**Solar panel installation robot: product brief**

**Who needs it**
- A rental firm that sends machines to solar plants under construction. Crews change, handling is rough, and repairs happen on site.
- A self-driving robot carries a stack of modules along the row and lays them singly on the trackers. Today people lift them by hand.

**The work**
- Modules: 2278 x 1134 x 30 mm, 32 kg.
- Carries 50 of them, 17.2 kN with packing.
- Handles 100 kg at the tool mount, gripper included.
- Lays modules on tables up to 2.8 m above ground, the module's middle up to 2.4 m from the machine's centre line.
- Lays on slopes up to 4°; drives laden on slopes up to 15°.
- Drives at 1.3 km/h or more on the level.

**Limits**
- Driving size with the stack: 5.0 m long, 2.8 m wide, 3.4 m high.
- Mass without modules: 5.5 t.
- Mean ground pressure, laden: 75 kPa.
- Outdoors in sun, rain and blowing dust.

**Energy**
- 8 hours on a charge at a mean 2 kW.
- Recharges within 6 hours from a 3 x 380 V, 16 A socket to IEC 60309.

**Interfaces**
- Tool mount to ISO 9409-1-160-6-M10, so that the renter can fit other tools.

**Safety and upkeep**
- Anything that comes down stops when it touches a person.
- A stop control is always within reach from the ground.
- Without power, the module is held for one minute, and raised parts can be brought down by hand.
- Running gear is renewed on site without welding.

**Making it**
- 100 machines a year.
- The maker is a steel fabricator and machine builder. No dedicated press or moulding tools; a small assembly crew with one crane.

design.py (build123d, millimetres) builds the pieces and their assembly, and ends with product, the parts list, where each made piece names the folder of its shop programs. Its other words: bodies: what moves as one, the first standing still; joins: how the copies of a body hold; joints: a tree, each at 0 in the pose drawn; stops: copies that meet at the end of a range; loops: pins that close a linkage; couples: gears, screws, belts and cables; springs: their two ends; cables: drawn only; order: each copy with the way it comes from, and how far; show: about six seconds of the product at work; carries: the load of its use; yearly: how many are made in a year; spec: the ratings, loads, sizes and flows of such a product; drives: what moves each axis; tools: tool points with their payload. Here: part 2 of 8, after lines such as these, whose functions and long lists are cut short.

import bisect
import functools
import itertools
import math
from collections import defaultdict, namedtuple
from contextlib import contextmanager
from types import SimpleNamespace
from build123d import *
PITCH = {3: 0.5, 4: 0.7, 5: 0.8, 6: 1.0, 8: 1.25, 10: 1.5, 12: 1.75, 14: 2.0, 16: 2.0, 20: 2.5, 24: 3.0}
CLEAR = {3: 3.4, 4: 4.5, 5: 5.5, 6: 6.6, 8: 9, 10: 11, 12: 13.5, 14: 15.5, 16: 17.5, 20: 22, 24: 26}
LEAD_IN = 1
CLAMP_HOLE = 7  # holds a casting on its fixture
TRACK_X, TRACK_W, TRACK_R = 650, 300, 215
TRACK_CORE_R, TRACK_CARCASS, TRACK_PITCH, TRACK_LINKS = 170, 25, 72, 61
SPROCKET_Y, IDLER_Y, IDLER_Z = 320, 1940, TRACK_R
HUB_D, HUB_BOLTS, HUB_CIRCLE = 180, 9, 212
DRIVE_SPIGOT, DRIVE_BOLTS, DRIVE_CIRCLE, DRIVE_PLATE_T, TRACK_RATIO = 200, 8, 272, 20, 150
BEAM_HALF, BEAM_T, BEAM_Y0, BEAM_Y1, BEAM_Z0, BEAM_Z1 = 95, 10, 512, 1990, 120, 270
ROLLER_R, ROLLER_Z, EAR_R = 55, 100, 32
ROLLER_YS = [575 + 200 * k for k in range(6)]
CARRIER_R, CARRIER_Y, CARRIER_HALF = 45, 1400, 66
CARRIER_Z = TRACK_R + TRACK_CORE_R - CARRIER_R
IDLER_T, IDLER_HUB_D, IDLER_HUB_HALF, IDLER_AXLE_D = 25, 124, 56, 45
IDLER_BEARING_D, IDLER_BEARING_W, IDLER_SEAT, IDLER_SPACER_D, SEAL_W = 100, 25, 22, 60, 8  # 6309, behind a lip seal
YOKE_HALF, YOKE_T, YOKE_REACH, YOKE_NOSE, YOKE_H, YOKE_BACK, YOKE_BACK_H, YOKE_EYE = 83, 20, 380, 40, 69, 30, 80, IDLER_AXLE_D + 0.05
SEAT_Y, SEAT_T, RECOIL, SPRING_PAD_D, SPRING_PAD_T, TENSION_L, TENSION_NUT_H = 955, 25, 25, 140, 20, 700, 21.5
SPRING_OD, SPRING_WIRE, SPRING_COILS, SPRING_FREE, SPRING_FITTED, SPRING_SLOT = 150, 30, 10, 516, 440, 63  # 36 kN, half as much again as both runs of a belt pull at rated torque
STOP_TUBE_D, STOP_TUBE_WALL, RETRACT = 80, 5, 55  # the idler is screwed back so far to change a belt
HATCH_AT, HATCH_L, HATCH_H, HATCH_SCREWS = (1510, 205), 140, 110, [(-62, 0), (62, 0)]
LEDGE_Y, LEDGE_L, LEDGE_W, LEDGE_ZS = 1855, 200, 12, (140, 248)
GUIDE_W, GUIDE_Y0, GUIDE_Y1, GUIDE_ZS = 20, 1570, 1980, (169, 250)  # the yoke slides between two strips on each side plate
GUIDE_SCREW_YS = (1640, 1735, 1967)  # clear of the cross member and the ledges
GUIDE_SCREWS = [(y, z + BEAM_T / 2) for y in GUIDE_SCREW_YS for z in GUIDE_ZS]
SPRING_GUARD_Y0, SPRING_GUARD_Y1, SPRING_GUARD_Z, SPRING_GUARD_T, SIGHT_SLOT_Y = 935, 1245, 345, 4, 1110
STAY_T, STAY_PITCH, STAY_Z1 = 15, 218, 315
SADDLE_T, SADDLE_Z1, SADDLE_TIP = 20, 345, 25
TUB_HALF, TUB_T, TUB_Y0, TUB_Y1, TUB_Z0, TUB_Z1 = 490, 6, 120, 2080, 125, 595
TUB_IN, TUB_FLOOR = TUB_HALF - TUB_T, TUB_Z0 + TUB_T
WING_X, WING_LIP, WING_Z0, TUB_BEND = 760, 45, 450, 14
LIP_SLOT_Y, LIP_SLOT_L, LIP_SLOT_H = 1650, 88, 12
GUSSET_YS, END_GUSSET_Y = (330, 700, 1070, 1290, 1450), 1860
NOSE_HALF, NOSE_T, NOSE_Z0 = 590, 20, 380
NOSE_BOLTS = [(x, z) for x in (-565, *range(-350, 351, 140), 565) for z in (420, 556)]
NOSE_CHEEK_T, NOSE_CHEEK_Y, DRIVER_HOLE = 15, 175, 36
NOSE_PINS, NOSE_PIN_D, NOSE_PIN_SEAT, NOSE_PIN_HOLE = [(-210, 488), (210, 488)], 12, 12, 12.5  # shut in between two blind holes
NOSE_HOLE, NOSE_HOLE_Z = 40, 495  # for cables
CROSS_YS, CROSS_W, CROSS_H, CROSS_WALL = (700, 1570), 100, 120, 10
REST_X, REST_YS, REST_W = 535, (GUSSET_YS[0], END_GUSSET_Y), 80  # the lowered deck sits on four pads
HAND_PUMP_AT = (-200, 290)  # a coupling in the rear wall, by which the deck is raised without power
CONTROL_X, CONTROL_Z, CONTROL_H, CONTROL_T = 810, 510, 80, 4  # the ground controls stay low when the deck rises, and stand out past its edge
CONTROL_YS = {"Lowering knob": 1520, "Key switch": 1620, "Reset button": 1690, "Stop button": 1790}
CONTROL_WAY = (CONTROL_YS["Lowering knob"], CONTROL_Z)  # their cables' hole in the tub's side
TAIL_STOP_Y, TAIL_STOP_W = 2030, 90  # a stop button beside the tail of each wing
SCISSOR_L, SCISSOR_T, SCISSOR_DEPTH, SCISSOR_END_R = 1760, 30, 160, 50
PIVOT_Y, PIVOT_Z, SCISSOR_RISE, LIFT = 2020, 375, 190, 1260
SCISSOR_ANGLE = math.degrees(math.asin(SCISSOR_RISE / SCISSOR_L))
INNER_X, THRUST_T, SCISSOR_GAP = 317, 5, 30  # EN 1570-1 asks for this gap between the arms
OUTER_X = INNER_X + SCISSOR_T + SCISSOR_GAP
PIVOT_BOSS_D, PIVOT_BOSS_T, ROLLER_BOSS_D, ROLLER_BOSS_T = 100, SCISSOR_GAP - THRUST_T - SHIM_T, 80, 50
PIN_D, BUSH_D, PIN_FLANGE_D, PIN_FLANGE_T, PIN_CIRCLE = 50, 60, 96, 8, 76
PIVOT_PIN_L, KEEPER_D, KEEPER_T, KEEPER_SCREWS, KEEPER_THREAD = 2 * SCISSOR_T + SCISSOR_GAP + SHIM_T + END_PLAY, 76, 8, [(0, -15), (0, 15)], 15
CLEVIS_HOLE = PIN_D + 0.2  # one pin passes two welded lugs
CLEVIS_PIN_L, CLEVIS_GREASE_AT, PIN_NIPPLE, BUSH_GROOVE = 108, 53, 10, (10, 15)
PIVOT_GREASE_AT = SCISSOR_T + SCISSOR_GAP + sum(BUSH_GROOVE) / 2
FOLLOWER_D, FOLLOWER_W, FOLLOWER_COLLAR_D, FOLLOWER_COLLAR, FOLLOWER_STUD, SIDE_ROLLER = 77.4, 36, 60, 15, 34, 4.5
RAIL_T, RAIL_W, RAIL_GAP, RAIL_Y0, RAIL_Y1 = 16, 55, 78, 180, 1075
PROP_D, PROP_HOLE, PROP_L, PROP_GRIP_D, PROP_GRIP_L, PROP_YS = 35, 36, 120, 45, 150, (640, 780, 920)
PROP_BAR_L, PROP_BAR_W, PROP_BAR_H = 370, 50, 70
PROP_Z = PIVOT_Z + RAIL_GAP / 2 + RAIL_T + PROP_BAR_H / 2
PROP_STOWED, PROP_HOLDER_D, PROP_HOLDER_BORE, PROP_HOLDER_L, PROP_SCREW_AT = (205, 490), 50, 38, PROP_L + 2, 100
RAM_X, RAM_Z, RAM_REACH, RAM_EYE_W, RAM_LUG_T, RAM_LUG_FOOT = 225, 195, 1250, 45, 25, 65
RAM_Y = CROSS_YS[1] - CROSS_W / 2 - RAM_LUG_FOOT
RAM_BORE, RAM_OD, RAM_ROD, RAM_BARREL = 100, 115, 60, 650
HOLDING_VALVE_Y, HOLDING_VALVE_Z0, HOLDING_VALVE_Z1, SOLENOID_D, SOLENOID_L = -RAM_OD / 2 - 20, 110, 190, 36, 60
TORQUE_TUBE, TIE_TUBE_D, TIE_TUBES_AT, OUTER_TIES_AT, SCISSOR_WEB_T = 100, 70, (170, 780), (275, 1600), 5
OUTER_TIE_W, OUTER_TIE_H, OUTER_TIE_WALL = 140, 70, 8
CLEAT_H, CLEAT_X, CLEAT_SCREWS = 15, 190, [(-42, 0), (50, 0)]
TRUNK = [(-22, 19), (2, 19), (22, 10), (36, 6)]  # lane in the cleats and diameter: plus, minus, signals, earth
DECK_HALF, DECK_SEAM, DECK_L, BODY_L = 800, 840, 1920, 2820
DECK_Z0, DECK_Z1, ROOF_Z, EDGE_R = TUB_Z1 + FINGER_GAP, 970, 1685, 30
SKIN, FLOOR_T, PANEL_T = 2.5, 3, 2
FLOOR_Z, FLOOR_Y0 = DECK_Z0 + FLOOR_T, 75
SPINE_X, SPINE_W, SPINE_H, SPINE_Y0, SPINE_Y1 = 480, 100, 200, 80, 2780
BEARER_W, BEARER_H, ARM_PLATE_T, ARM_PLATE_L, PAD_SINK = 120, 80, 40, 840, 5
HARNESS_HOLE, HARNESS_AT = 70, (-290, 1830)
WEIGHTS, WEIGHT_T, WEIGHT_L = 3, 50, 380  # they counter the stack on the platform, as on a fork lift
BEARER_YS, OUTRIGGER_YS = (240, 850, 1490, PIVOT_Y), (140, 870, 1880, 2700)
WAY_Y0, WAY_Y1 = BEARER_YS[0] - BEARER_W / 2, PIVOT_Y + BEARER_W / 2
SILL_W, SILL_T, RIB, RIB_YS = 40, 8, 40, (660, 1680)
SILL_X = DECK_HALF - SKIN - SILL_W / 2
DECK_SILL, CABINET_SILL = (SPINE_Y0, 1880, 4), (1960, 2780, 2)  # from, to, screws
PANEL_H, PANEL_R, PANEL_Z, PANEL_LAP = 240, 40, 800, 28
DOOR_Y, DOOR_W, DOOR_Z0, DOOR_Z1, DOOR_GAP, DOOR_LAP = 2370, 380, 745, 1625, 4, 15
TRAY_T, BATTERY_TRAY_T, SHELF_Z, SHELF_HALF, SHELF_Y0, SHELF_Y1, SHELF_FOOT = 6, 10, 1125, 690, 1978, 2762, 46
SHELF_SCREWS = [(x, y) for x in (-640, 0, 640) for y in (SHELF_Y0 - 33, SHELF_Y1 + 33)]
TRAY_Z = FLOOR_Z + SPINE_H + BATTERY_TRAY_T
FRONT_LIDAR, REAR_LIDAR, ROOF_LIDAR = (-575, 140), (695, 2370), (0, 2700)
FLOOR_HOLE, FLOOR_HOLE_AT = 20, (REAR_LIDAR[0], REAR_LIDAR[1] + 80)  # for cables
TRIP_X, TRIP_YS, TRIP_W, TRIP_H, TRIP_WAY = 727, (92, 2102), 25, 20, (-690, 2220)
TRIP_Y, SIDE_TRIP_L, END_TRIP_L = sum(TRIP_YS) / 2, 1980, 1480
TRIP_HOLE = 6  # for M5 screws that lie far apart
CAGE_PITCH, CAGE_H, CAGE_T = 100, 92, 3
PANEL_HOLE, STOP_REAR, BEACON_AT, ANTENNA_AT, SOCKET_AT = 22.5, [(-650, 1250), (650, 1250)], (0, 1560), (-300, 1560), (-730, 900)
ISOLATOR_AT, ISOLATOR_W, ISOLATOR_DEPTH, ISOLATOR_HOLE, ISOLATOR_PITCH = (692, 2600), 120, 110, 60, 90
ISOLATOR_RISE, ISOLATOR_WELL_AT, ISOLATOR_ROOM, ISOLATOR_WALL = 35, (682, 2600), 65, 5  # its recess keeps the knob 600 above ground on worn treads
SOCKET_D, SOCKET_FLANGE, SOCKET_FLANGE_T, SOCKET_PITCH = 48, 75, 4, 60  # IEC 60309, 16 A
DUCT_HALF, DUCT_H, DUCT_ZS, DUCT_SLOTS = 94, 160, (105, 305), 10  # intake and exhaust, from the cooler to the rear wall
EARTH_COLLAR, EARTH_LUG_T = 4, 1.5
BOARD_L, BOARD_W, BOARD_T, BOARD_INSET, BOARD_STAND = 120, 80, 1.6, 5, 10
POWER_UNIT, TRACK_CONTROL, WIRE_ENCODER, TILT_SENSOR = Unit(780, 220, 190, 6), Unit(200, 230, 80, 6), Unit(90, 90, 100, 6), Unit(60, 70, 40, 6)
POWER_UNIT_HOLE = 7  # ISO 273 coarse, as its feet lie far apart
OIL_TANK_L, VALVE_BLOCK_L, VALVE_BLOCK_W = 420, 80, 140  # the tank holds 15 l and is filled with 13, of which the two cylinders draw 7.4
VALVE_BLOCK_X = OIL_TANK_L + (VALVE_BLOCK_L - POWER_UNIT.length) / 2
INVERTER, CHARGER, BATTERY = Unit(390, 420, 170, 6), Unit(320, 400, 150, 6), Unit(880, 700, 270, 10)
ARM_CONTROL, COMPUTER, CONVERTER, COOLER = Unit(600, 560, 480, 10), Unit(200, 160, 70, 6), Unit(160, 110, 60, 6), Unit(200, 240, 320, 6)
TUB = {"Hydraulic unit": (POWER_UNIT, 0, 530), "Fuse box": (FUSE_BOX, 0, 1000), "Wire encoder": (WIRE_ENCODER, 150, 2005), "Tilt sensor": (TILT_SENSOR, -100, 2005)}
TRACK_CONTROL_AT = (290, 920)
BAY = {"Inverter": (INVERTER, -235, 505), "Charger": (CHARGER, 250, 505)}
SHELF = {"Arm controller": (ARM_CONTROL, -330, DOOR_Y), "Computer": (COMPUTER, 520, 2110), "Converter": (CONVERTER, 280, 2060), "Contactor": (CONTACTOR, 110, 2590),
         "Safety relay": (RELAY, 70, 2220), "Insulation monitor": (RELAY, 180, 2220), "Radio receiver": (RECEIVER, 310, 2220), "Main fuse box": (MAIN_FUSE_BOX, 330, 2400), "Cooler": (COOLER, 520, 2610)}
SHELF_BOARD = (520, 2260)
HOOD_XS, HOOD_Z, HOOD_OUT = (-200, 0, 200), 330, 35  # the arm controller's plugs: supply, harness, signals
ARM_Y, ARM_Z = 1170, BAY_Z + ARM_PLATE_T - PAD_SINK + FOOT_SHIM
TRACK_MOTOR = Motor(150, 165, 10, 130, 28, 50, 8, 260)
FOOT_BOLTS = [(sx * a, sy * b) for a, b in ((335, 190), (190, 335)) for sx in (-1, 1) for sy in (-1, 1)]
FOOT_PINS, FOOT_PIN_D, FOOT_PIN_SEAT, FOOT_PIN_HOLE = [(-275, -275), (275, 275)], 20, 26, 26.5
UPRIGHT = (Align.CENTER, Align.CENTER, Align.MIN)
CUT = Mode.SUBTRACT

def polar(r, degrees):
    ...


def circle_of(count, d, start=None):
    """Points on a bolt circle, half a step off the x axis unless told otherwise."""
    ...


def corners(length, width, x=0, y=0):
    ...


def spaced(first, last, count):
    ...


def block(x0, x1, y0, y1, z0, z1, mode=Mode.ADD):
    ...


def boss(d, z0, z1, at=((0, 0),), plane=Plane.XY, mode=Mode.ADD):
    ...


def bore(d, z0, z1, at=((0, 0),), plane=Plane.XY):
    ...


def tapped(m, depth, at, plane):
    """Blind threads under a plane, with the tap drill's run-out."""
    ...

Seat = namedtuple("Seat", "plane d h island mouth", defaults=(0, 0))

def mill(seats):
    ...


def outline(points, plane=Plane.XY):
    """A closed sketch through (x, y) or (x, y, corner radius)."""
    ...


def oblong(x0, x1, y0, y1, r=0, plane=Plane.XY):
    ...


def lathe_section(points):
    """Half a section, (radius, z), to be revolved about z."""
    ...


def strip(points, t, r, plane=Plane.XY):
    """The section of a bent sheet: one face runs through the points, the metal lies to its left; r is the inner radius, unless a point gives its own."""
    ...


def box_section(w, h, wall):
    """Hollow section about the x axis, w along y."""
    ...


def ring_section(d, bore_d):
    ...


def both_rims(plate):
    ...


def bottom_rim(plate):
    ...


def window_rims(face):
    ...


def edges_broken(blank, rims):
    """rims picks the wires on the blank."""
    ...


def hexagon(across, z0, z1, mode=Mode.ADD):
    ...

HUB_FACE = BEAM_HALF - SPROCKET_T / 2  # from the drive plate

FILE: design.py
def make_track_drive_hub():
    with BuildPart() as hub:
        revolve(lathe_section([(70.1, 22), (95, 22), (95, HUB_FACE - 22), (120, HUB_FACE - 22), (120, HUB_FACE), (HUB_D / 2, HUB_FACE), (HUB_D / 2, 172, 6), (72, 172), (72, 176), (26, 176), (26, 173), (0, 173), (0, 151), (70.1, 151)]), Axis.Z)
        bore(14, HUB_FACE - 22, HUB_FACE, circle_of(HUB_BOLTS, HUB_CIRCLE))
        boss(18, 176, 179, circle_of(2, 100))  # fill and drain plugs
    return hub.part


def make_track_beam_inner_side():
    """With an ear for each roller."""
    low = ROLLER_Z - EAR_R
    scallops = [(y + a, z, r) for y in ROLLER_YS for a, z, r in ((-52, BEAM_Z0, 12), (-24, low, 26), (24, low, 26), (52, BEAM_Z0, 12))]
    with BuildPart() as side:
        extrude(outline([(BEAM_Y0, BEAM_Z1), (BEAM_Y0, BEAM_Z0), *scallops, (BEAM_Y1 - 240, BEAM_Z0), (BEAM_Y1, BEAM_Z0 + 10, 5), (BEAM_Y1, BEAM_Z1, 5)]), BEAM_T)
        bore(CLEAR[16], 0, BEAM_T, [(y, ROLLER_Z) for y in ROLLER_YS])
        bore(CLEAR[5], 0, BEAM_T, GUIDE_SCREWS)
    return side.part


def make_track_beam_outer_side():
    """A spanner reaches the tension nuts through its hatch."""
    y, z = HATCH_AT
    with BuildPart() as side:
        add(make_track_beam_inner_side())
        extrude(oblong(y - 51, y + 51, z - 40, z + 40, 15), BEAM_T, mode=CUT)
        bore(6, 0, BEAM_T, [(y + a, z + b) for a, b in HATCH_SCREWS])
    return side.part


def make_tension_hatch():
    with BuildPart() as hatch:
        extrude(oblong(-HATCH_L / 2, HATCH_L / 2, -HATCH_H / 2, HATCH_H / 2, 30), PANEL_T)
        bore(CLEAR[6], 0, PANEL_T, HATCH_SCREWS)
    return hatch.part


def make_beam_ledge():
    with BuildPart() as ledge:
        extrude(oblong(-LEDGE_W / 2, LEDGE_W / 2, -LEDGE_L / 2, LEDGE_L / 2), BEAM_T)
    return ledge.part


def make_yoke_guide():
    """Its screws come through the beam's side, so that a worn one is changed without welding."""
    with BuildPart() as guide:
        Box(GUIDE_Y1 - GUIDE_Y0, GUIDE_W, BEAM_T)
        bore(5, -GUIDE_W / 2, GUIDE_W / 2, [(y - (GUIDE_Y0 + GUIDE_Y1) / 2, 0) for y in GUIDE_SCREW_YS], Plane.XZ)
    return guide.part


def make_spring_guard():
    """It keeps what falls from the belt out of the recoil spring's coils."""
    half = CARRIER_HALF + BEAM_T
    section = [(half, BEAM_Z1), (half, SPRING_GUARD_Z), (-half, SPRING_GUARD_Z), (-half, BEAM_Z1)]
    with BuildPart() as guard:
        extrude(strip(section, SPRING_GUARD_T, 6, Plane.XZ.offset(-SPRING_GUARD_Y1)), SPRING_GUARD_Y1 - SPRING_GUARD_Y0)
        extrude(oblong(SIGHT_SLOT_Y - 12, SIGHT_SLOT_Y + 12, BEAM_Z1 + 10, BEAM_Z1 + 48, 4, Plane.YZ), half, both=True, mode=CUT)
    return guard.part


STAY_W = TRACK_X - BEAM_HALF - DRIVE_PLATE_T - TUB_HALF


def make_drive_stay():
    with BuildPart() as stay:
        extrude(oblong(-STAY_W / 2, STAY_W / 2, TUB_Z0, STAY_Z1), STAY_T)
    return stay.part


def make_beam_saddle():
    """Two stand on the rear cross member and reach over the beam, so that its outer side takes its share of the idler's load"""
    inner, outer, foot = TRACK_X - BEAM_HALF, TRACK_X + BEAM_HALF, TUB_FLOOR + CROSS_H
    with BuildPart() as saddle:
        extrude(outline([(TUB_HALF, foot), (inner, foot), (inner, BEAM_Z1), (outer, BEAM_Z1), (outer, BEAM_Z1 + SADDLE_TIP, 10), (inner + 45, SADDLE_Z1, 50), (TUB_HALF, SADDLE_Z1)]), SADDLE_T)
    return saddle.part


def make_track_beam_top():
    with BuildPart() as top:
        extrude(oblong(BEAM_T - BEAM_HALF, BEAM_HALF - BEAM_T, BEAM_Y0, BEAM_Y1 - 10), BEAM_T)
        extrude(oblong(-IDLER_HUB_HALF - 5, IDLER_HUB_HALF + 5, IDLER_Y - TRACK_CORE_R - RETRACT - 5, BEAM_Y1 + 100, IDLER_HUB_HALF), BEAM_T, mode=CUT)
        extrude(oblong(-SPRING_SLOT, SPRING_SLOT, SEAT_Y - 5, SEAT_Y + SEAT_T + SPRING_FREE + SPRING_PAD_T + 5, 5), BEAM_T, mode=CUT)  # clears the spring at its free length
    return top.part


def make_drive_plate():
    with BuildPart() as plate:
        extrude(outline([(-155, -155, 154), (120, -155, 100), (200, BEAM_Z0 + 10 - TRACK_R), (315, BEAM_Z0 + 10 - TRACK_R, 10), (315, 15, 10), (225, 15), (110, 155, 100), (-155, 155, 154)]), DRIVE_PLATE_T)
        bore(DRIVE_SPIGOT, 0, DRIVE_PLATE_T)
        bore(14, 0, DRIVE_PLATE_T, circle_of(DRIVE_BOLTS, DRIVE_CIRCLE))
    return plate.part


def make_track_roller():
    with BuildPart() as shell:
        half = [(15.1, 82), (40, 82), (44, 79), (ROLLER_R, 79), (ROLLER_R, 52), (24, 49)]
        revolve(lathe_section(half + [(r, -z) for r, z in half[::-1]]), Axis.Z)
    return shell.part


def roller_axle(half):
    with BuildPart() as axle:
        boss(30, -half, half)
        bore(16, half - 30, half)
        bore(16, -half, 30 - half)
    return axle.part


def make_track_roller_axle():
    return roller_axle(BEAM_HALF - BEAM_T)


def make_carrier_roller():
    with BuildPart() as shell:
        half = [(15.1, CARRIER_HALF - 4), (16.5, CARRIER_HALF - 4), (16.5, 17), (CARRIER_R, 17)]
        revolve(lathe_section(half + [(r, -z) for r, z in half[::-1]]), Axis.Z)
    return shell.part


def make_carrier_roller_axle():
    return roller_axle(CARRIER_HALF)


def make_carrier_bracket():
    with BuildPart() as bracket:
        extrude(outline([(-110, BEAM_Z1), (110, BEAM_Z1), (110, CARRIER_Z + 24, 20), (-110, CARRIER_Z + 24, 20)]), BEAM_T)
        bore(CLEAR[16], 0, BEAM_T, [(0, CARRIER_Z)])
    return bracket.part


def make_idler_disc():
    with BuildPart() as disc:
        boss(2 * TRACK_CORE_R, 0, IDLER_T)
        bore(IDLER_HUB_D + 0.4, 0, IDLER_T)
        bore(50, 0, IDLER_T, circle_of(6, 232))
    return disc.part


def make_idler_hub():
    r = (IDLER_BEARING_D - 0.03) / 2  # N7
    half = [(r - 5, IDLER_SEAT), (r, IDLER_SEAT), (r, IDLER_HUB_HALF - LEAD_IN), (r + LEAD_IN, IDLER_HUB_HALF), (IDLER_HUB_D / 2 - LEAD_IN, IDLER_HUB_HALF), (IDLER_HUB_D / 2, IDLER_HUB_HALF - LEAD_IN)]
    with BuildPart() as hub:
        revolve(lathe_section(half + [(a, -z) for a, z in half[::-1]]), Axis.Z)
    return hub.part


def bearing_ring(inside, outside, width=IDLER_BEARING_W):
    with BuildPart() as ring:
        boss(outside, 0, width)
        chamfer(ring.edges().filter_by(GeomType.CIRCLE), 1)
        bore(inside, 0, width)
    return ring.part


def make_idler_bearing_outer():
    return bearing_ring(72.2, IDLER_BEARING_D)


def make_idler_bearing_inner():
    return bearing_ring(IDLER_AXLE_D, 72)


def make_idler_axle():
    with BuildPart() as axle:
        boss(IDLER_AXLE_D - 0.02, -YOKE_HALF, YOKE_HALF)  # g6: the inner rings stand still under their load, and slide on
        chamfer(axle.edges().filter_by(GeomType.CIRCLE), LEAD_IN)
    return axle.part


def sleeve(inside, outside, length):
    with BuildPart() as ring:
        boss(outside, 0, length)
        bore(inside, 0, length)
        chamfer(ring.edges().filter_by(GeomType.CIRCLE), 0.5)
    return ring.part


def make_idler_spacer():
    """The seal runs on it."""
    return sleeve(IDLER_AXLE_D + 0.1, IDLER_SPACER_D, YOKE_HALF - YOKE_T - IDLER_SEAT - IDLER_BEARING_W - 0.2)


def make_idler_sleeve():
    """Between the inner rings."""
    return sleeve(IDLER_AXLE_D + 0.2, 54, 2 * IDLER_SEAT)


def yoke_bar_blank():
    with BuildPart() as blank:
        extrude(outline([(-YOKE_REACH, -YOKE_H / 2, 5), (YOKE_NOSE, -YOKE_H / 2, 10), (YOKE_NOSE, YOKE_H / 2, 10), (-YOKE_REACH, YOKE_H / 2, 5)]), YOKE_T)
        bore(YOKE_EYE, 0, YOKE_T)
    return blank.part


def make_yoke_bar():
    """About the idler's axle, whose slide block it is: its whole upper edge bears on the guide. A set screw in its nose holds the axle."""
    with BuildPart() as bar:
        add(yoke_bar_blank())
        bore(8, 0, YOKE_NOSE, [(0, YOKE_T / 2)], Plane.YZ)
    return bar.part


def make_yoke_back():
    with BuildPart() as back:
        Box(2 * (YOKE_HALF - YOKE_T), YOKE_BACK_H, YOKE_BACK)
        bore(24, -YOKE_BACK / 2, YOKE_BACK / 2)
    return back.part


def make_tension_rod():
    """DIN 976."""
    with BuildPart() as rod:
        boss(24, 0, TENSION_L)
        chamfer(rod.edges().filter_by(GeomType.CIRCLE), 1.5)
    return rod.part


def make_spring_pad():
    with BuildPart() as pad:
        boss(SPRING_PAD_D, 0, SPRING_PAD_T)
        bore(24.5, 0, SPRING_PAD_T)
    return pad.part


def make_recoil_stop_tube():
    """It guides the spring, and meets the seat before the coils close."""
    with BuildPart() as tube:
        extrude(ring_section(STOP_TUBE_D, STOP_TUBE_D - 2 * STOP_TUBE_WALL), SPRING_FITTED - RECOIL)
    return tube.part


def make_spring_seat():
    half = BEAM_HALF - BEAM_T
    with BuildPart() as seat:
        extrude(oblong(-half, half, 160, BEAM_Z1 - BEAM_T, 6), SEAT_T)
        extrude(oblong(2 - SPRING_SLOT, SPRING_SLOT - 2, IDLER_Z, IDLER_Z + SPRING_OD / 2 + 2, 12), SEAT_T)
        extrude(oblong(-48, 48, IDLER_Z - SPRING_OD / 2, IDLER_Z, 6), SEAT_T)
        bore(24.5, 0, SEAT_T, [(0, IDLER_Z)])
    return seat.part


def make_recoil_spring():
    with BuildPart() as spring:
        boss(SPRING_OD, 0, SPRING_FITTED)
        bore(SPRING_OD - 2 * SPRING_WIRE, 0, SPRING_FITTED)
    return spring.part


# ---------------------------------------------------------------- subframe

TUB_PROFILE = [(NOSE_T, NOSE_Z0), (TUB_Y0, TUB_Z0), (TUB_Y1, TUB_Z0), (TUB_Y1, WING_Z0)]


def make_subframe_floor():
    feet = [p for place in TUB.values() for p in foot_holes(*place)]
    feet += [p for hand in (-1, 1) for p in foot_holes(TRACK_CONTROL, hand * TRACK_CONTROL_AT[0], TRACK_CONTROL_AT[1])]
    with BuildPart() as floor:
        extrude(strip(TUB_PROFILE, TUB_T, TUB_BEND, Plane.YZ), TUB_IN, both=True)
        bore(6, TUB_Z0, TUB_FLOOR, feet)
        bore(30, TUB_Z0, TUB_FLOOR, [(0, y) for y in (220, 1250, 1780)])  # drains
        bore(PANEL_HOLE, -TUB_Y1, TUB_T - TUB_Y1, [HAND_PUMP_AT], Plane.XZ)
    return floor.part


def subframe_side_blank():
    window = TRACK_MOTOR.square / 2 + 3
    with BuildPart() as side:
        extrude(outline([(NOSE_T, TUB_Z1), (NOSE_T, NOSE_Z0), (TUB_Y0 - 8, TUB_Z0 - 8, 20), (TUB_Y1 + 8, TUB_Z0 - 8, 20), (TUB_Y1 + 8, TUB_Z1)]), TUB_T)
        extrude(oblong(SPROCKET_Y - window, SPROCKET_Y + window, TRACK_R - window, TRACK_R + window, 12), TUB_T, mode=CUT)
        for y in CROSS_YS:
            extrude(oblong(y - CROSS_W / 2 - 0.3, y + CROSS_W / 2 + 0.3, TUB_FLOOR, TUB_FLOOR + CROSS_H + 0.6, 2 * CROSS_WALL), TUB_T, mode=CUT)
        bore(PROP_D + 3, 0, TUB_T, [(y, PROP_Z) for y in PROP_YS])
        bore(FLOOR_HOLE, 0, TUB_T, [CONTROL_WAY])
    return side.part


def make_subframe_side():
    return edges_broken(subframe_side_blank(), both_rims)


def make_cross_member():
    with BuildPart() as tube:
        extrude(box_section(CROSS_W, CROSS_H, CROSS_WALL), TRACK_X - BEAM_HALF, both=True)
    return tube.part


def subframe_wing_blank():
    y, z = LIP_SLOT_Y - (TUB_Y0 + TUB_Y1) / 2, TUB_Z1 - WING_LIP + TUB_T
    with BuildPart() as wing:
        extrude(strip([(WING_X, TUB_Z1 - WING_LIP), (WING_X, TUB_Z1), (TUB_HALF, TUB_Z1)], TUB_T, TUB_BEND, Plane.XZ), (TUB_Y1 - TUB_Y0) / 2, both=True)
        extrude(oblong(y - LIP_SLOT_L / 2, y + LIP_SLOT_L / 2, z, z + LIP_SLOT_H, 3, Plane.YZ.offset(WING_X - TUB_T)), TUB_T, mode=CUT)
    return wing.part


def make_subframe_wing():
    return edges_broken(subframe_wing_blank(), bottom_rim)


def wing_plate(outer_z):
    edge, top = WING_X - TUB_T, TUB_Z1 - TUB_T
    with BuildPart() as gusset:
        extrude(outline([(TUB_HALF, WING_Z0), (edge, outer_z), (edge, top, TUB_BEND), (TUB_HALF, top)]), TUB_T)
    return gusset.part


def make_wing_gusset():
    return wing_plate(WING_Z0 + 55)


def make_end_gusset():
    return wing_plate(WING_Z0)


def make_wing_tail():
    with BuildPart() as tail:
        extrude(outline([(END_GUSSET_Y, WING_Z0), (TUB_Y1, TUB_Z1 - WING_LIP), (END_GUSSET_Y, TUB_Z1 - WING_LIP)]), TUB_T)
    return tail.part


CONTROL_Y = (GUSSET_YS[-1] + END_GUSSET_Y) / 2


def control_bracket(length, holes):
    """About the middle of its length; it stands out from the wing's lip, and holds its controls past the deck's edge."""
    low, top = CONTROL_Z - CONTROL_H / 2, TUB_Z1 - WING_LIP + 10
    with BuildPart() as bracket:
        extrude(strip([(CONTROL_X, low), (CONTROL_X, top), (WING_X, top)], CONTROL_T, 6, Plane.XZ), length / 2, both=True)
        bore(PANEL_HOLE, CONTROL_X - CONTROL_T, CONTROL_X, [(y, CONTROL_Z) for y in holes], Plane.YZ)
    return bracket.part


def make_control_panel():
    """It is turned round to the right wing."""
    return control_bracket(END_GUSSET_Y - GUSSET_YS[-1], [CONTROL_Y - y for y in CONTROL_YS.values()])


def make_stop_plate():
    return control_bracket(TAIL_STOP_W, [0])


def coupling_blank(hole, top=TUB_Z1):
    with BuildPart() as plate:
        extrude(oblong(-NOSE_HALF, NOSE_HALF, NOSE_Z0, top, 10), NOSE_T)
        bore(hole, 0, NOSE_T, NOSE_BOLTS)
        bore(NOSE_HOLE, 0, NOSE_T, [(0, NOSE_HOLE_Z)])
    return plate.part


def make_nose_plate():
    with BuildPart() as plate:
        add(coupling_blank(16))
        bore(NOSE_PIN_D - 0.03, NOSE_T - NOSE_PIN_HOLE, NOSE_T, NOSE_PINS)
    return plate.part


def make_nose_cheek():
    """It doubles the side where the platform's moment enters"""
    with BuildPart() as cheek:
        extrude(outline([(NOSE_T, TUB_Z1), (NOSE_T, NOSE_Z0 + 15), (NOSE_CHEEK_Y, 250, 10), (NOSE_CHEEK_Y, TUB_Z1)]), NOSE_CHEEK_T)
    return cheek.part


def make_rest_pad():
    with BuildPart() as pad:
        extrude(oblong(-REST_W / 2, REST_W / 2, -REST_W / 2, REST_W / 2, 8), DECK_Z0 - TUB_Z1)
    return pad.part


# ---------------------------------------------------------------- lift


def pin_seat(t, at, d=PIN_D):
    """A ground hole for a flanged pin, and the threads of its two screws."""
    bore(d, 0, t, [at])
    bore(8, 0, t, [(at[0] + x, at[1] + y) for x, y in circle_of(2, PIN_CIRCLE, 0)])


def scissor_blank():
    r, half = SCISSOR_END_R, SCISSOR_DEPTH / 2
    rim = [(-r, -r, r - 1), (SCISSOR_L / 2 - 200, -half), (SCISSOR_L / 2 + 200, -half), (SCISSOR_L + r, -r, r - 1)]
    return outline(rim + [(x, -y, *radius) for x, y, *radius in rim[::-1]])


def make_inner_scissor_arm():
    with BuildPart() as arm:
        extrude(scissor_blank(), SCISSOR_T)
        bore(BUSH_D, 0, SCISSOR_T)
        pin_seat(SCISSOR_T, (SCISSOR_L / 2, 0))
    return arm.part


def make_pivot_boss():
    with BuildPart() as ring:
        boss(PIVOT_BOSS_D, 0, PIVOT_BOSS_T)
        bore(PIN_D, 0, PIVOT_BOSS_T)
    return ring.part


def make_roller_boss():
    """Along x."""
    with BuildPart() as ring:
        extrude(ring_section(ROLLER_BOSS_D, 24), ROLLER_BOSS_T)
    return ring.part


def make_outer_scissor_arm():
    with BuildPart() as arm:
        extrude(scissor_blank(), SCISSOR_T)
        bore(BUSH_D, 0, SCISSOR_T, [(0, 0), (SCISSOR_L / 2, 0)])
        bore(24, 0, SCISSOR_T, [(SCISSOR_L, 0)])
    return arm.part


def make_torque_tube():
    with BuildPart() as tube:
        extrude(box_section(TORQUE_TUBE, TORQUE_TUBE, 8), INNER_X, both=True)
    return tube.part


def make_inner_tie_tube():
    with BuildPart() as tube:
        extrude(ring_section(TIE_TUBE_D, TIE_TUBE_D - 16), INNER_X, both=True)
    return tube.part


def make_outer_tie_tube():
    """It lies flat between the outer arms, which rack and twist each time the robot's arm swings out sideways"""
    with BuildPart() as tube:
        extrude(box_section(OUTER_TIE_W, OUTER_TIE_H, OUTER_TIE_WALL), OUTER_X, both=True)
    return tube.part


def make_scissor_web():
    """Between the inner frame's tie tubes; it keeps the frame from racking."""
    half = (TIE_TUBES_AT[1] - TIE_TUBES_AT[0] - TIE_TUBE_D) / 2
    with BuildPart() as web:
        extrude(oblong(-INNER_X, INNER_X, -half, half), SCISSOR_WEB_T)
        bore(200, 0, SCISSOR_WEB_T, [(-150, 0), (150, 0)])
    return web.part


def make_cylinder_lug():
    """The same lug serves both ends of a cylinder; its foot stands on a tube's flat."""
    with BuildPart() as lug:
        extrude(outline([(RAM_LUG_FOOT, -50), (RAM_LUG_FOOT, 50), (-52, 50, 49), (-52, -50, 49)]), RAM_LUG_T)
        pin_seat(RAM_LUG_T, (0, 0), CLEVIS_HOLE)
    return lug.part


def make_pivot_lug():
    """It runs from the tub's rear wall to the cross member on which the cylinders push."""
    front, rear, floor = CROSS_YS[1] + CROSS_W / 2 - PIVOT_Y, TUB_Y1 - TUB_T - PIVOT_Y, TUB_FLOOR - PIVOT_Z
    with BuildPart() as lug:
        extrude(outline([(front, floor), (rear, floor, TUB_BEND + 2), (rear, 55, 20), (-55, 55, 54), (-110, -90, 60), (front, floor + CROSS_H - 2 * CROSS_WALL)]), SCISSOR_T)
        pin_seat(SCISSOR_T, (0, 0), CLEVIS_HOLE)
    return lug.part


def make_deck_lug():
    top = DECK_Z0 - PIVOT_Z - SCISSOR_RISE
    with BuildPart() as lug:
        extrude(outline([(-54, top), (-54, -54, 52), (54, -54, 52), (54, top)]), SCISSOR_T)
        pin_seat(SCISSOR_T, (0, 0), CLEVIS_HOLE)
    return lug.part


def flanged_pin(length, grease_at):
    r, flange = PIN_D / 2 - 0.025, PIN_FLANGE_D / 2
    with BuildPart() as pin:
        revolve(lathe_section([(0, length), (r - LEAD_IN, length), (r, length - LEAD_IN), (r, 0), (flange - 0.5, 0), (flange, -0.5), (flange, 0.5 - PIN_FLANGE_T), (flange - 0.5, -PIN_FLANGE_T), (0, -PIN_FLANGE_T)]), Axis.Z)
        bore(CLEAR[8], -PIN_FLANGE_T, 0, circle_of(2, PIN_CIRCLE, 0))
        bore(PIN_NIPPLE, -PIN_FLANGE_T, 1)
        bore(PIN_NIPPLE - PITCH[PIN_NIPPLE], 0, grease_at + 3)
        bore(4, 0, r, [(0, grease_at)], Plane.YZ)
    return pin.part


def make_pivot_pin():
    """At the scissor's middle; its keeper holds the outer arm on."""
    with BuildPart() as pin:
        add(flanged_pin(PIVOT_PIN_L, PIVOT_GREASE_AT))
        tapped(8, KEEPER_THREAD, KEEPER_SCREWS, Plane.XY.offset(PIVOT_PIN_L))
    return pin.part


def make_pin_keeper():
    with BuildPart() as keeper:
        boss(KEEPER_D, 0, KEEPER_T)
        bore(CLEAR[8], 0, KEEPER_T, KEEPER_SCREWS)
    return keeper.part


def make_clevis_pin():
    return flanged_pin(CLEVIS_PIN_L, CLEVIS_GREASE_AT)


def make_pivot_bush():
    r, seat, flange = PIN_D / 2 + 0.04, BUSH_D / 2 + 0.04, 0.5 - THRUST_T
    with BuildPart() as bush:
        revolve(lathe_section([(r, flange + LEAD_IN), (r + LEAD_IN, flange), (39, flange), (39, 0), (seat, 0), (seat, SCISSOR_T - 2), (seat - 0.5, SCISSOR_T - 1), (r, SCISSOR_T - 1)]), Axis.Z)
        bore(PIN_D + 2, *BUSH_GROOVE)
    return bush.part


def make_cam_follower():
    end = FOLLOWER_COLLAR + FOLLOWER_W
    with BuildPart() as follower:
        boss(24, -FOLLOWER_STUD, 0)
        boss(FOLLOWER_COLLAR_D, 0, FOLLOWER_COLLAR)
        boss(FOLLOWER_D, FOLLOWER_COLLAR, end)
        boss(40, end, end + SIDE_ROLLER)  # it runs on the rail's back
        hexagon(14, end - 10, end + SIDE_ROLLER, CUT)
    return follower.part


def make_lift_rail():
    """A hot-rolled mast channel along x, lying on its back."""
    with BuildPart() as rail:
        extrude(oblong(-RAIL_GAP / 2 - RAIL_T, RAIL_GAP / 2 + RAIL_T, 0, RAIL_W, plane=Plane.YZ), (RAIL_Y1 - RAIL_Y0) / 2, both=True)
        block(-RAIL_Y1, RAIL_Y1, -RAIL_GAP / 2, RAIL_GAP / 2, RAIL_T, RAIL_W, CUT)
    return rail.part


def make_prop_bar():
    """Along x, about its middle hole; it stands on the lower rail."""
    with BuildPart() as bar:
        Box(PROP_BAR_L, PROP_BAR_H, PROP_BAR_W)
        bore(PROP_HOLE, -PROP_BAR_W / 2, PROP_BAR_W / 2, [(y - PROP_YS[1], 0) for y in PROP_YS])
    return bar.part

def make_prop_pin():
    """Its grip stops on z = 0. One pin alone bears the deck."""
    r, grip = PROP_D / 2, PROP_GRIP_D / 2
    with BuildPart() as pin:
        revolve(lathe_section([(0, -PROP_L), (r - 2, -PROP_L), (r, 4 - PROP_L), (r, 0), (grip - 1, 0), (grip, 1), (grip, PROP_GRIP_L - 3), (grip - 3, PROP_GRIP_L), (0, PROP_GRIP_L)]), Axis.Z)
    return pin.part


def make_prop_holder():
    with BuildPart() as tube:
        extrude(ring_section(PROP_HOLDER_D, PROP_HOLDER_BORE), PROP_HOLDER_L)
        bore(8, 0, PROP_HOLDER_D / 2, [(PROP_SCREW_AT, 0)])
    return tube.part


def cleat_half(z0, hole):
    """The cables pass along y."""
    with BuildPart() as half:
        block(CLEAT_SCREWS[0][0] - 10, CLEAT_SCREWS[1][0] + 10, -15, 15, z0, z0 + CLEAT_H)
        for lane, d in TRUNK:
            bore(d, -15, 15, [(lane, CLEAT_H)], Plane.XZ)
        bore(hole, z0, z0 + CLEAT_H, CLEAT_SCREWS)
    return half.part


def make_cable_cleat():
    return cleat_half(0, 6)


def make_cleat_cap():
    return cleat_half(CLEAT_H, CLEAR[6])


def cylinder_eye(width, pin_d, r):
    boss(2 * r, -width / 2, width / 2, plane=Plane.YZ)
    bore(pin_d, -width / 2, width / 2, plane=Plane.YZ)


def make_lift_cylinder_barrel():
    """Along z from its eye. The load-holding valve lets oil in freely, and out only while its solenoid or its pull cable lifts the poppet."""
    with BuildPart() as barrel:
        boss(RAM_OD, 68, RAM_BARREL)
        block(-RAM_EYE_W / 2, RAM_EYE_W / 2, -36, 36, 0, 68)
        cylinder_eye(RAM_EYE_W, PIN_D + 0.05, 50)
        block(-25, 25, HOLDING_VALVE_Y - 20, 0, HOLDING_VALVE_Z0, HOLDING_VALVE_Z1)
        boss(SOLENOID_D, HOLDING_VALVE_Z1, HOLDING_VALVE_Z1 + SOLENOID_L, [(0, HOLDING_VALVE_Y)])
        bore(RAM_BORE, 90, RAM_BARREL - 35)
        bore(RAM_ROD + 0.1, RAM_BARREL - 35, RAM_BARREL)
    return barrel.part


def ram_length(angle):
    return math.dist((RAM_Y, RAM_Z), (PIVOT_Y - polar(RAM_REACH, angle)[0], PIVOT_Z + polar(RAM_REACH, angle)[1]))


RAM_CLOSED = ram_length(SCISSOR_ANGLE)
SCISSOR_TOP = math.degrees(math.asin((SCISSOR_RISE + LIFT) / SCISSOR_L))
RAM_STROKE = ram_length(SCISSOR_TOP) - RAM_CLOSED


def make_lift_cylinder_rod():
    """Along -z from its eye; with the deck on its pads the piston stands 3 above the barrel's floor."""
    with BuildPart() as rod:
        boss(RAM_ROD, 93 - RAM_CLOSED, -66)
        boss(RAM_BORE - 0.1, 93 - RAM_CLOSED, RAM_BARREL - 35 - RAM_STROKE - RAM_CLOSED)
        block(-RAM_EYE_W / 2, RAM_EYE_W / 2, -26, 26, -66, 0)
        cylinder_eye(RAM_EYE_W, PIN_D + 0.05, 48)
    return rod.part


# ---------------------------------------------------------------- bought electrics


def foot_holes(unit, x=0, y=0):
    return corners(unit.length + 24, unit.width - 30, x, y)


def unit_base(unit, hole=None):
    extrude(oblong(-unit.length / 2 - 24, unit.length / 2 + 24, -unit.width / 2, unit.width / 2, 6), 4)
    bore(hole or CLEAR[unit.screw], 0, 4, foot_holes(unit))


def make_cased_unit(unit):
    """A finned case on two feet, with its row of keyed sockets on top."""
    half, wide, top = unit.length / 2, unit.width / 2, unit.height - 12
    with BuildPart() as case:
        unit_base(unit)
        extrude(oblong(-half, half, -wide, wide, 6), top)
        block(-0.4 * unit.length, 0.4 * unit.length, 4 - wide, 26 - wide, top, unit.height)
        if unit.length >= 150:
            with Locations(*[(x, 18, top) for x in spaced(15 - half, half - 15, 7)]):
                Box(4, unit.width - 48, 10, align=UPRIGHT)
    return case.part


def make_cooler():
    """Its duct takes the condenser's air in low at the rear wall, and blows it out above."""
    top = DUCT_ZS[1] + DUCT_H
    with BuildPart() as cooler:
        add(make_cased_unit(COOLER))
        block(-DUCT_HALF, DUCT_HALF, COOLER.width / 2, BODY_L - SKIN - 1 - SHELF["Cooler"][2], DUCT_ZS[0], top)
        block(-DUCT_HALF, DUCT_HALF, 0, COOLER.width / 2, DUCT_ZS[1], top)
        for y, z in zip((COOLER.width / 2, 2), DUCT_ZS):
            block(2 - DUCT_HALF, DUCT_HALF - 2, y, BODY_L, z + 2, z + DUCT_H - 2, CUT)
    return cooler.part


def make_arm_controller():
    """Its keyed plugs stand on its front, in hoods from which the cables leave downward."""
    half, wide = ARM_CONTROL.length / 2, ARM_CONTROL.width / 2
    with BuildPart() as case:
        unit_base(ARM_CONTROL)
        extrude(oblong(-half, half, -wide, wide, 6), ARM_CONTROL.height)
        with Locations(*[(x, -wide - HOOD_OUT, HOOD_Z) for x in HOOD_XS]):
            Box(80, 2 * HOOD_OUT, 110, align=UPRIGHT)
    return case.part


def make_isolator():
    """Its face lies on its seat, on z = 0; the knob takes a padlock."""
    half = ISOLATOR_W / 2
    with BuildPart() as switch:
        extrude(oblong(-half, half, -half, half, 8), -ISOLATOR_DEPTH)
        boss(ISOLATOR_HOLE - 2, 0, 14)
        extrude(oblong(-7, 7, -26, 26, 5), 38)
        bore(8, -7, 7, [(14, 26)], Plane.YZ)
        bore(6, -12, 0, corners(ISOLATOR_PITCH, ISOLATOR_PITCH))
    return switch.part


def make_battery():
    with BuildPart() as battery:
        unit_base(BATTERY)
        extrude(oblong(-BATTERY.length / 2, BATTERY.length / 2, -BATTERY.width / 2, BATTERY.width / 2, 12), BATTERY.height)
        block(0, BATTERY.length / 2 + 30, 20, 130, 160, 210)  # keyed power and charging sockets
    return battery.part


def make_hydraulic_unit():
    """Tank with filler and breather, valve block and pump motor in line."""
    half, wide, top = POWER_UNIT.length / 2, POWER_UNIT.width / 2, POWER_UNIT.height
    x0, x1 = VALVE_BLOCK_X - VALVE_BLOCK_L / 2, VALVE_BLOCK_X + VALVE_BLOCK_L / 2
    with BuildPart() as unit:
        unit_base(POWER_UNIT, POWER_UNIT_HOLE)
        extrude(oblong(-half, x0, -wide, wide, 12), top)
        boss(45, top, top + 15, [(x0 - 150, 50)])
        block(x0, x1, -VALVE_BLOCK_W / 2, VALVE_BLOCK_W / 2, 4, top - 15)
        boss(135, x1, half, [(0, top / 2 + 3)], Plane.YZ)
        boss(30, 100, top, [(VALVE_BLOCK_X, y) for y in (-35, 35)])
    return unit.part


def panel_unit(profile):
    """A front on an M22 neck."""
    with BuildPart() as unit:
        revolve(lathe_section([(0, -30), (11, -30), (11, 0), *profile]), Axis.Z)
    return unit.part


def make_stop_button():
    return panel_unit([(30, 0), (30, 3), (14, 3), (14, 18), (20, 18), (20, 30, 8), (0, 32)])


def make_beacon():
    return panel_unit([(38, 0), (38, 14), (33, 14), (33, 70, 28), (0, 70)])


def make_key_switch():
    return panel_unit([(15, 0), (15, 5), (11, 7), (11, 18), (0, 18)])


def make_reset_button():
    return panel_unit([(15, 0), (15, 10), (12, 10), (12, 8), (0, 8)])


def make_lowering_knob():
    """Pulled against its spring, it opens both load-holding valves and the lowering valve without power."""
    return panel_unit([(15, 0), (15, 5), (5, 5), (5, 20), (17, 24), (17, 32, 4), (0, 32)])


def trip_screws(length):
    return [(x, 0) for x in spaced(20 - length / 2, length / 2 - 20, 1 + math.ceil(length / 500))]


def make_trip_edge(length):
    """A rubber lip with a chain of break contacts, on a rail whose back is z = 0."""
    half = TRIP_W / 2
    with BuildPart() as edge:
        extrude(outline([(-half, 0), (-half, -TRIP_H, 10), (half, -TRIP_H, 10), (half, 0)], Plane.YZ), length / 2, both=True)
        extrude(oblong(3 - half, half - 3, 2 - TRIP_H, -9, 4, Plane.YZ), length / 2, both=True, mode=CUT)
        bore(5, -8, 0, trip_screws(length))
    return edge.part


def make_radio_antenna():
    return panel_unit([(40, 0), (40, 22, 14), (0, 24)])


def make_service_socket():
    return panel_unit([(14, 0), (14, 4), (11, 4), (11, 16, 2), (0, 16)])


def make_hand_pump_coupling():
    return panel_unit([(15, 0), (15, 8), (11, 8), (11, 20), (14, 20), (14, 42, 3), (0, 42)])


def make_charge_socket():
    half = SOCKET_FLANGE / 2
    with BuildPart() as inlet:
        extrude(oblong(-half, half, -half, half, 6), SOCKET_FLANGE_T)
        revolve(lathe_section([(0, -30), (SOCKET_D / 2, -30), (SOCKET_D / 2, 0), (32, 0), (32, 52), (35, 52), (35, 60, 4), (0, 60)]), Axis.Z)
        bore(CLEAR[5], 0, SOCKET_FLANGE_T, corners(SOCKET_PITCH, SOCKET_PITCH))
    return inlet.part


def make_earth_stud():
    with BuildPart() as stud:
        boss(22, 0, EARTH_COLLAR)
        boss(6, EARTH_COLLAR, EARTH_COLLAR + 9)
    return stud.part


def make_earth_lug():
    with BuildPart() as lug:
        boss(13, 0, EARTH_LUG_T)
        block(0, 14, -3, 3, 0, EARTH_LUG_T)
        boss(6, 12, 24, [(0, 3)], Plane.YZ)
        bore(6.4, 0, EARTH_LUG_T)
    return lug.part


def make_grommet(hole, wall):
    """It sits in a wall from z = 0 up."""
    with BuildPart() as grommet:
        revolve(lathe_section([(hole / 2 - 4, -2), (hole / 2, -2), (hole / 2 + 1.2, 0), (hole / 2, 0), (hole / 2, wall), (hole / 2 + 4, wall), (hole / 2 + 4, wall + 2), (hole / 2 - 4, wall + 2)]), Axis.Z)
    return grommet.part


def make_floor_grommet():
    return make_grommet(FLOOR_HOLE, FLOOR_T)


def make_harness_grommet():
    return make_grommet(HARNESS_HOLE, FLOOR_T)


def make_wall_grommet():
    return make_grommet(FLOOR_HOLE, TUB_T)


def make_nose_grommet():
    return make_grommet(NOSE_HOLE, 2 * NOSE_T)


def make_cable_gland():
    with BuildPart() as gland:
        boss(22, -12, 0)
        hexagon(27, 0, 6)
        boss(22, 6, 22)
        bore(8, -12, 22)
    return gland.part


def make_panel_nut():
    with BuildPart() as nut:
        hexagon(27, 0, 5)
        bore(22, 0, 5)
    return nut.part


LIDAR_SCREWS = [(-24, 0), (24, 0)]


def make_dome_lidar():
    with BuildPart() as lidar:
        extrude(oblong(-32.5, 32.5, -32.5, 32.5, 6), 34)
        revolve(lathe_section([(0, 34), (24, 34), (24, 62, 23), (0, 62)]), Axis.Z)
        boss(14, 32.5, 42, [(0, 16)], Plane.XZ)
        bore(4, 0, 8, LIDAR_SCREWS)
    return lidar.part


def make_drum_lidar():
    with BuildPart() as lidar:
        revolve(lathe_section([(0, 0), (52, 0), (52, 20), (49, 20), (49, 62), (52, 62), (52, 80, 6), (0, 80)]), Axis.Z)
        bore(4, 0, 8, LIDAR_SCREWS)
    return lidar.part


def make_spacer(m, length):
    """Hexagon spacer, male below and female above."""
    with BuildPart() as spacer:
        hexagon(1.65 * m, 0, length)
        boss(m, -2 * m, 0)
        bore(m, length - min(2 * m, length - 2), length)
    return spacer.part


def make_lidar_roof():
    half = CAGE_PITCH / 2 + 9
    with BuildPart() as roof:
        extrude(oblong(-half, half, -half, half, 6), CAGE_T)
        bore(CLEAR[6], 0, CAGE_T, corners(CAGE_PITCH, CAGE_PITCH))
    return roof.part


def board_holes(x=0, y=0):
    return corners(BOARD_L - 2 * BOARD_INSET, BOARD_W - 2 * BOARD_INSET, x, y)


def make_io_board():
    with BuildPart() as board:
        extrude(oblong(-BOARD_L / 2, BOARD_L / 2, -BOARD_W / 2, BOARD_W / 2), BOARD_T)
        bore(3.2, 0, BOARD_T, board_holes())
    return board.part


# ---------------------------------------------------------------- deck


def sill_screws(sill):
    return spaced(sill[0] + 60, sill[1] - 60, sill[2])


TRIP_SCREWS = [(hand * TRIP_X, TRIP_Y + a) for hand in (-1, 1) for a, _ in trip_screws(SIDE_TRIP_L)] + [(a, y) for y in TRIP_YS for a, _ in trip_screws(END_TRIP_L)]


def deck_floor_blank():
    with BuildPart() as floor:
        extrude(oblong(-DECK_HALF, DECK_HALF, FLOOR_Y0, BODY_L, 3), FLOOR_T)
        extrude(oblong(-SPINE_X - 2, SPINE_X + 2, WAY_Y0, WAY_Y1, 3), FLOOR_T, mode=CUT)
        bore(CLEAR[8], 0, FLOOR_T, [(x, y) for x in (-SILL_X, SILL_X) for y in sill_screws(DECK_SILL) + sill_screws(CABINET_SILL)])
        bore(CLEAR[6], 0, FLOOR_T, corners(CAGE_PITCH, CAGE_PITCH, *REAR_LIDAR))
        bore(CLEAR[4], 0, FLOOR_T, [(REAR_LIDAR[0] + x, REAR_LIDAR[1] + y) for x, y in LIDAR_SCREWS])
        bore(FLOOR_HOLE, 0, FLOOR_T, [FLOOR_HOLE_AT, TRIP_WAY])
        bore(TRIP_HOLE, 0, FLOOR_T, TRIP_SCREWS)
        extrude(Pos(*ISOLATOR_WELL_AT) * oblong(-ISOLATOR_ROOM, ISOLATOR_ROOM, -ISOLATOR_ROOM, ISOLATOR_ROOM, ISOLATOR_WALL), FLOOR_T, mode=CUT)
    return floor.part


def deck_floor_rims(floor):
    underside = floor.faces().sort_by(Axis.Z)[0]
    return [underside.outer_wire(), *window_rims(underside)]


def make_deck_floor():
    return edges_broken(deck_floor_blank(), deck_floor_rims)


def make_isolator_well():
    """A slice of square tube round the opening in the floor."""
    room, half = ISOLATOR_ROOM, ISOLATOR_ROOM + ISOLATOR_WALL
    with BuildPart() as well:
        extrude(oblong(-half, half, -half, half, 2 * ISOLATOR_WALL), ISOLATOR_RISE - FLOOR_T)
        extrude(oblong(-room, room, -room, room, ISOLATOR_WALL), ISOLATOR_RISE - FLOOR_T, mode=CUT)
    return well.part


def make_isolator_seat():
    """It roofs the well."""
    half, x = ISOLATOR_ROOM + ISOLATOR_WALL, ISOLATOR_AT[0] - ISOLATOR_WELL_AT[0]
    with BuildPart() as seat:
        extrude(oblong(-half, half, -half, half, 2 * ISOLATOR_WALL), FLOOR_T)
        bore(ISOLATOR_HOLE, 0, FLOOR_T, [(x, 0)])
        bore(CLEAR[6], 0, FLOOR_T, corners(ISOLATOR_PITCH, ISOLATOR_PITCH, x, 0))
    return seat.part


def make_deck_beam():
    with BuildPart() as tube:
        extrude(box_section(SPINE_W, SPINE_H, 8), (SPINE_Y1 - SPINE_Y0) / 2, both=True)
    return tube.part


def make_deck_bearer():
    with BuildPart() as tube:
        extrude(box_section(BEARER_W, BEARER_H, 6), SPINE_X, both=True)
    return tube.part


def make_outrigger():
    with BuildPart() as plate:
        extrude(outline([(0, 0), (165, 0), (165, 25), (25, 180), (0, 180)]), SILL_T)
    return plate.part


ARM_PLATE_CLAMPS = corners(2 * SPINE_X - 120, ARM_PLATE_L - 120)
ARM_PLATE_PADS = [Seat(Plane.XY.shift_origin((x, y, 0)).offset(ARM_PLATE_T - PAD_SINK), 84, PAD_SINK) for x, y in FOOT_BOLTS]


def arm_plate_blank():
    with BuildPart() as blank:
        extrude(oblong(-SPINE_X, SPINE_X, -ARM_PLATE_L / 2, ARM_PLATE_L / 2, 3), ARM_PLATE_T)
        bore(500, 0, ARM_PLATE_T)
    return blank.part


def make_arm_plate():
    """The pads for the arm's feet are milled in the loose plate, and stay bare; shims on them take up what welding warps."""
    with BuildPart() as plate:
        add(arm_plate_blank())
        mill(ARM_PLATE_PADS)
        bore(CLAMP_HOLE, 0, ARM_PLATE_T, ARM_PLATE_CLAMPS)
        bore(24, 0, ARM_PLATE_T, FOOT_BOLTS)
        bore(FOOT_PIN_D - 0.03, ARM_PLATE_T - FOOT_PIN_HOLE, ARM_PLATE_T, FOOT_PINS)
    return plate.part


def make_bay_tray():
    with BuildPart() as tray:
        extrude(oblong(-SPINE_X, SPINE_X, BEARER_YS[0] - 40, ARM_Y - ARM_PLATE_L / 2, 3), TRAY_T)
        bore(6, 0, TRAY_T, [p for place in BAY.values() for p in foot_holes(*place)])
    return tray.part


def make_rear_tray():
    """It shuts the deck's underside behind the arm; the deck's cleat lies under its slot."""
    y = PIVOT_Y - BEARER_W / 2 - CLEAT_H
    with BuildPart() as tray:
        extrude(oblong(-SPINE_X, SPINE_X, ARM_Y + ARM_PLATE_L / 2, PIVOT_Y, 3), FLOOR_T)
        extrude(oblong(CLEAT_X - TRUNK[-1][0] - 8, CLEAT_X - TRUNK[0][0] + 14, y - 14, y + 14, 5), FLOOR_T, mode=CUT)
        bore(HARNESS_HOLE, 0, FLOOR_T, [HARNESS_AT])
    return tray.part


def make_counterweight():
    with BuildPart() as weight:
        extrude(oblong(-SPINE_X, SPINE_X, SPINE_Y1 - WEIGHT_L, SPINE_Y1, 10), WEIGHT_T)
    return weight.part


def make_battery_tray():
    with BuildPart() as tray:
        extrude(oblong(-SHELF_HALF - 10, SHELF_HALF + 10, SHELF_Y0 - SHELF_FOOT - 2, SHELF_Y1 + SHELF_FOOT + 2, 10), BATTERY_TRAY_T)
        bore(8, 0, BATTERY_TRAY_T, SHELF_SCREWS)
        extrude(oblong(-380, 380, DOOR_Y - 280, DOOR_Y + 280, 60), BATTERY_TRAY_T, mode=CUT)
        bore(10, 0, BATTERY_TRAY_T, foot_holes(BATTERY, 0, DOOR_Y))
        bore(70, 0, BATTERY_TRAY_T, [(640, 2120), (640, 2620)])
    return tray.part


def make_cabinet_shelf():
    with BuildPart() as shelf:
        foot = TRAY_Z + TRAY_T
        extrude(strip([(SHELF_Y1 + SHELF_FOOT, foot), (SHELF_Y1, foot), (SHELF_Y1, SHELF_Z), (SHELF_Y0, SHELF_Z), (SHELF_Y0, foot), (SHELF_Y0 - SHELF_FOOT, foot)], TRAY_T, 10, Plane.YZ), SHELF_HALF, both=True)
        bore(CLEAR[8], TRAY_Z, foot, SHELF_SCREWS)
        for unit, x, y in SHELF.values():
            bore(unit.screw if unit.screw <= TRAY_T else CLEAR[unit.screw], SHELF_Z - TRAY_T, SHELF_Z, foot_holes(unit, x, y))
        bore(3, SHELF_Z - TRAY_T, SHELF_Z, board_holes(*SHELF_BOARD))
    return shelf.part


def panel_screws(width, x=0, y=0):
    inset = PANEL_LAP / 2
    rows = [(a, b * (PANEL_H / 2 - inset)) for a in (-width / 3, 0, width / 3) for b in (-1, 1)]
    return [(x + a, y + b) for a, b in rows + [(inset - width / 2, 0), (width / 2 - inset, 0)]]


def panel_opening(width, x, plane, z0, z1):
    half, high = width / 2 - PANEL_LAP, PANEL_H / 2 - PANEL_LAP
    extrude(oblong(x - half, x + half, PANEL_Z - high, PANEL_Z + high, 20, plane.offset(z0)), z1 - z0, mode=CUT)
    bore(CLEAR[6], z0, z1, panel_screws(width, x, PANEL_Z), plane)
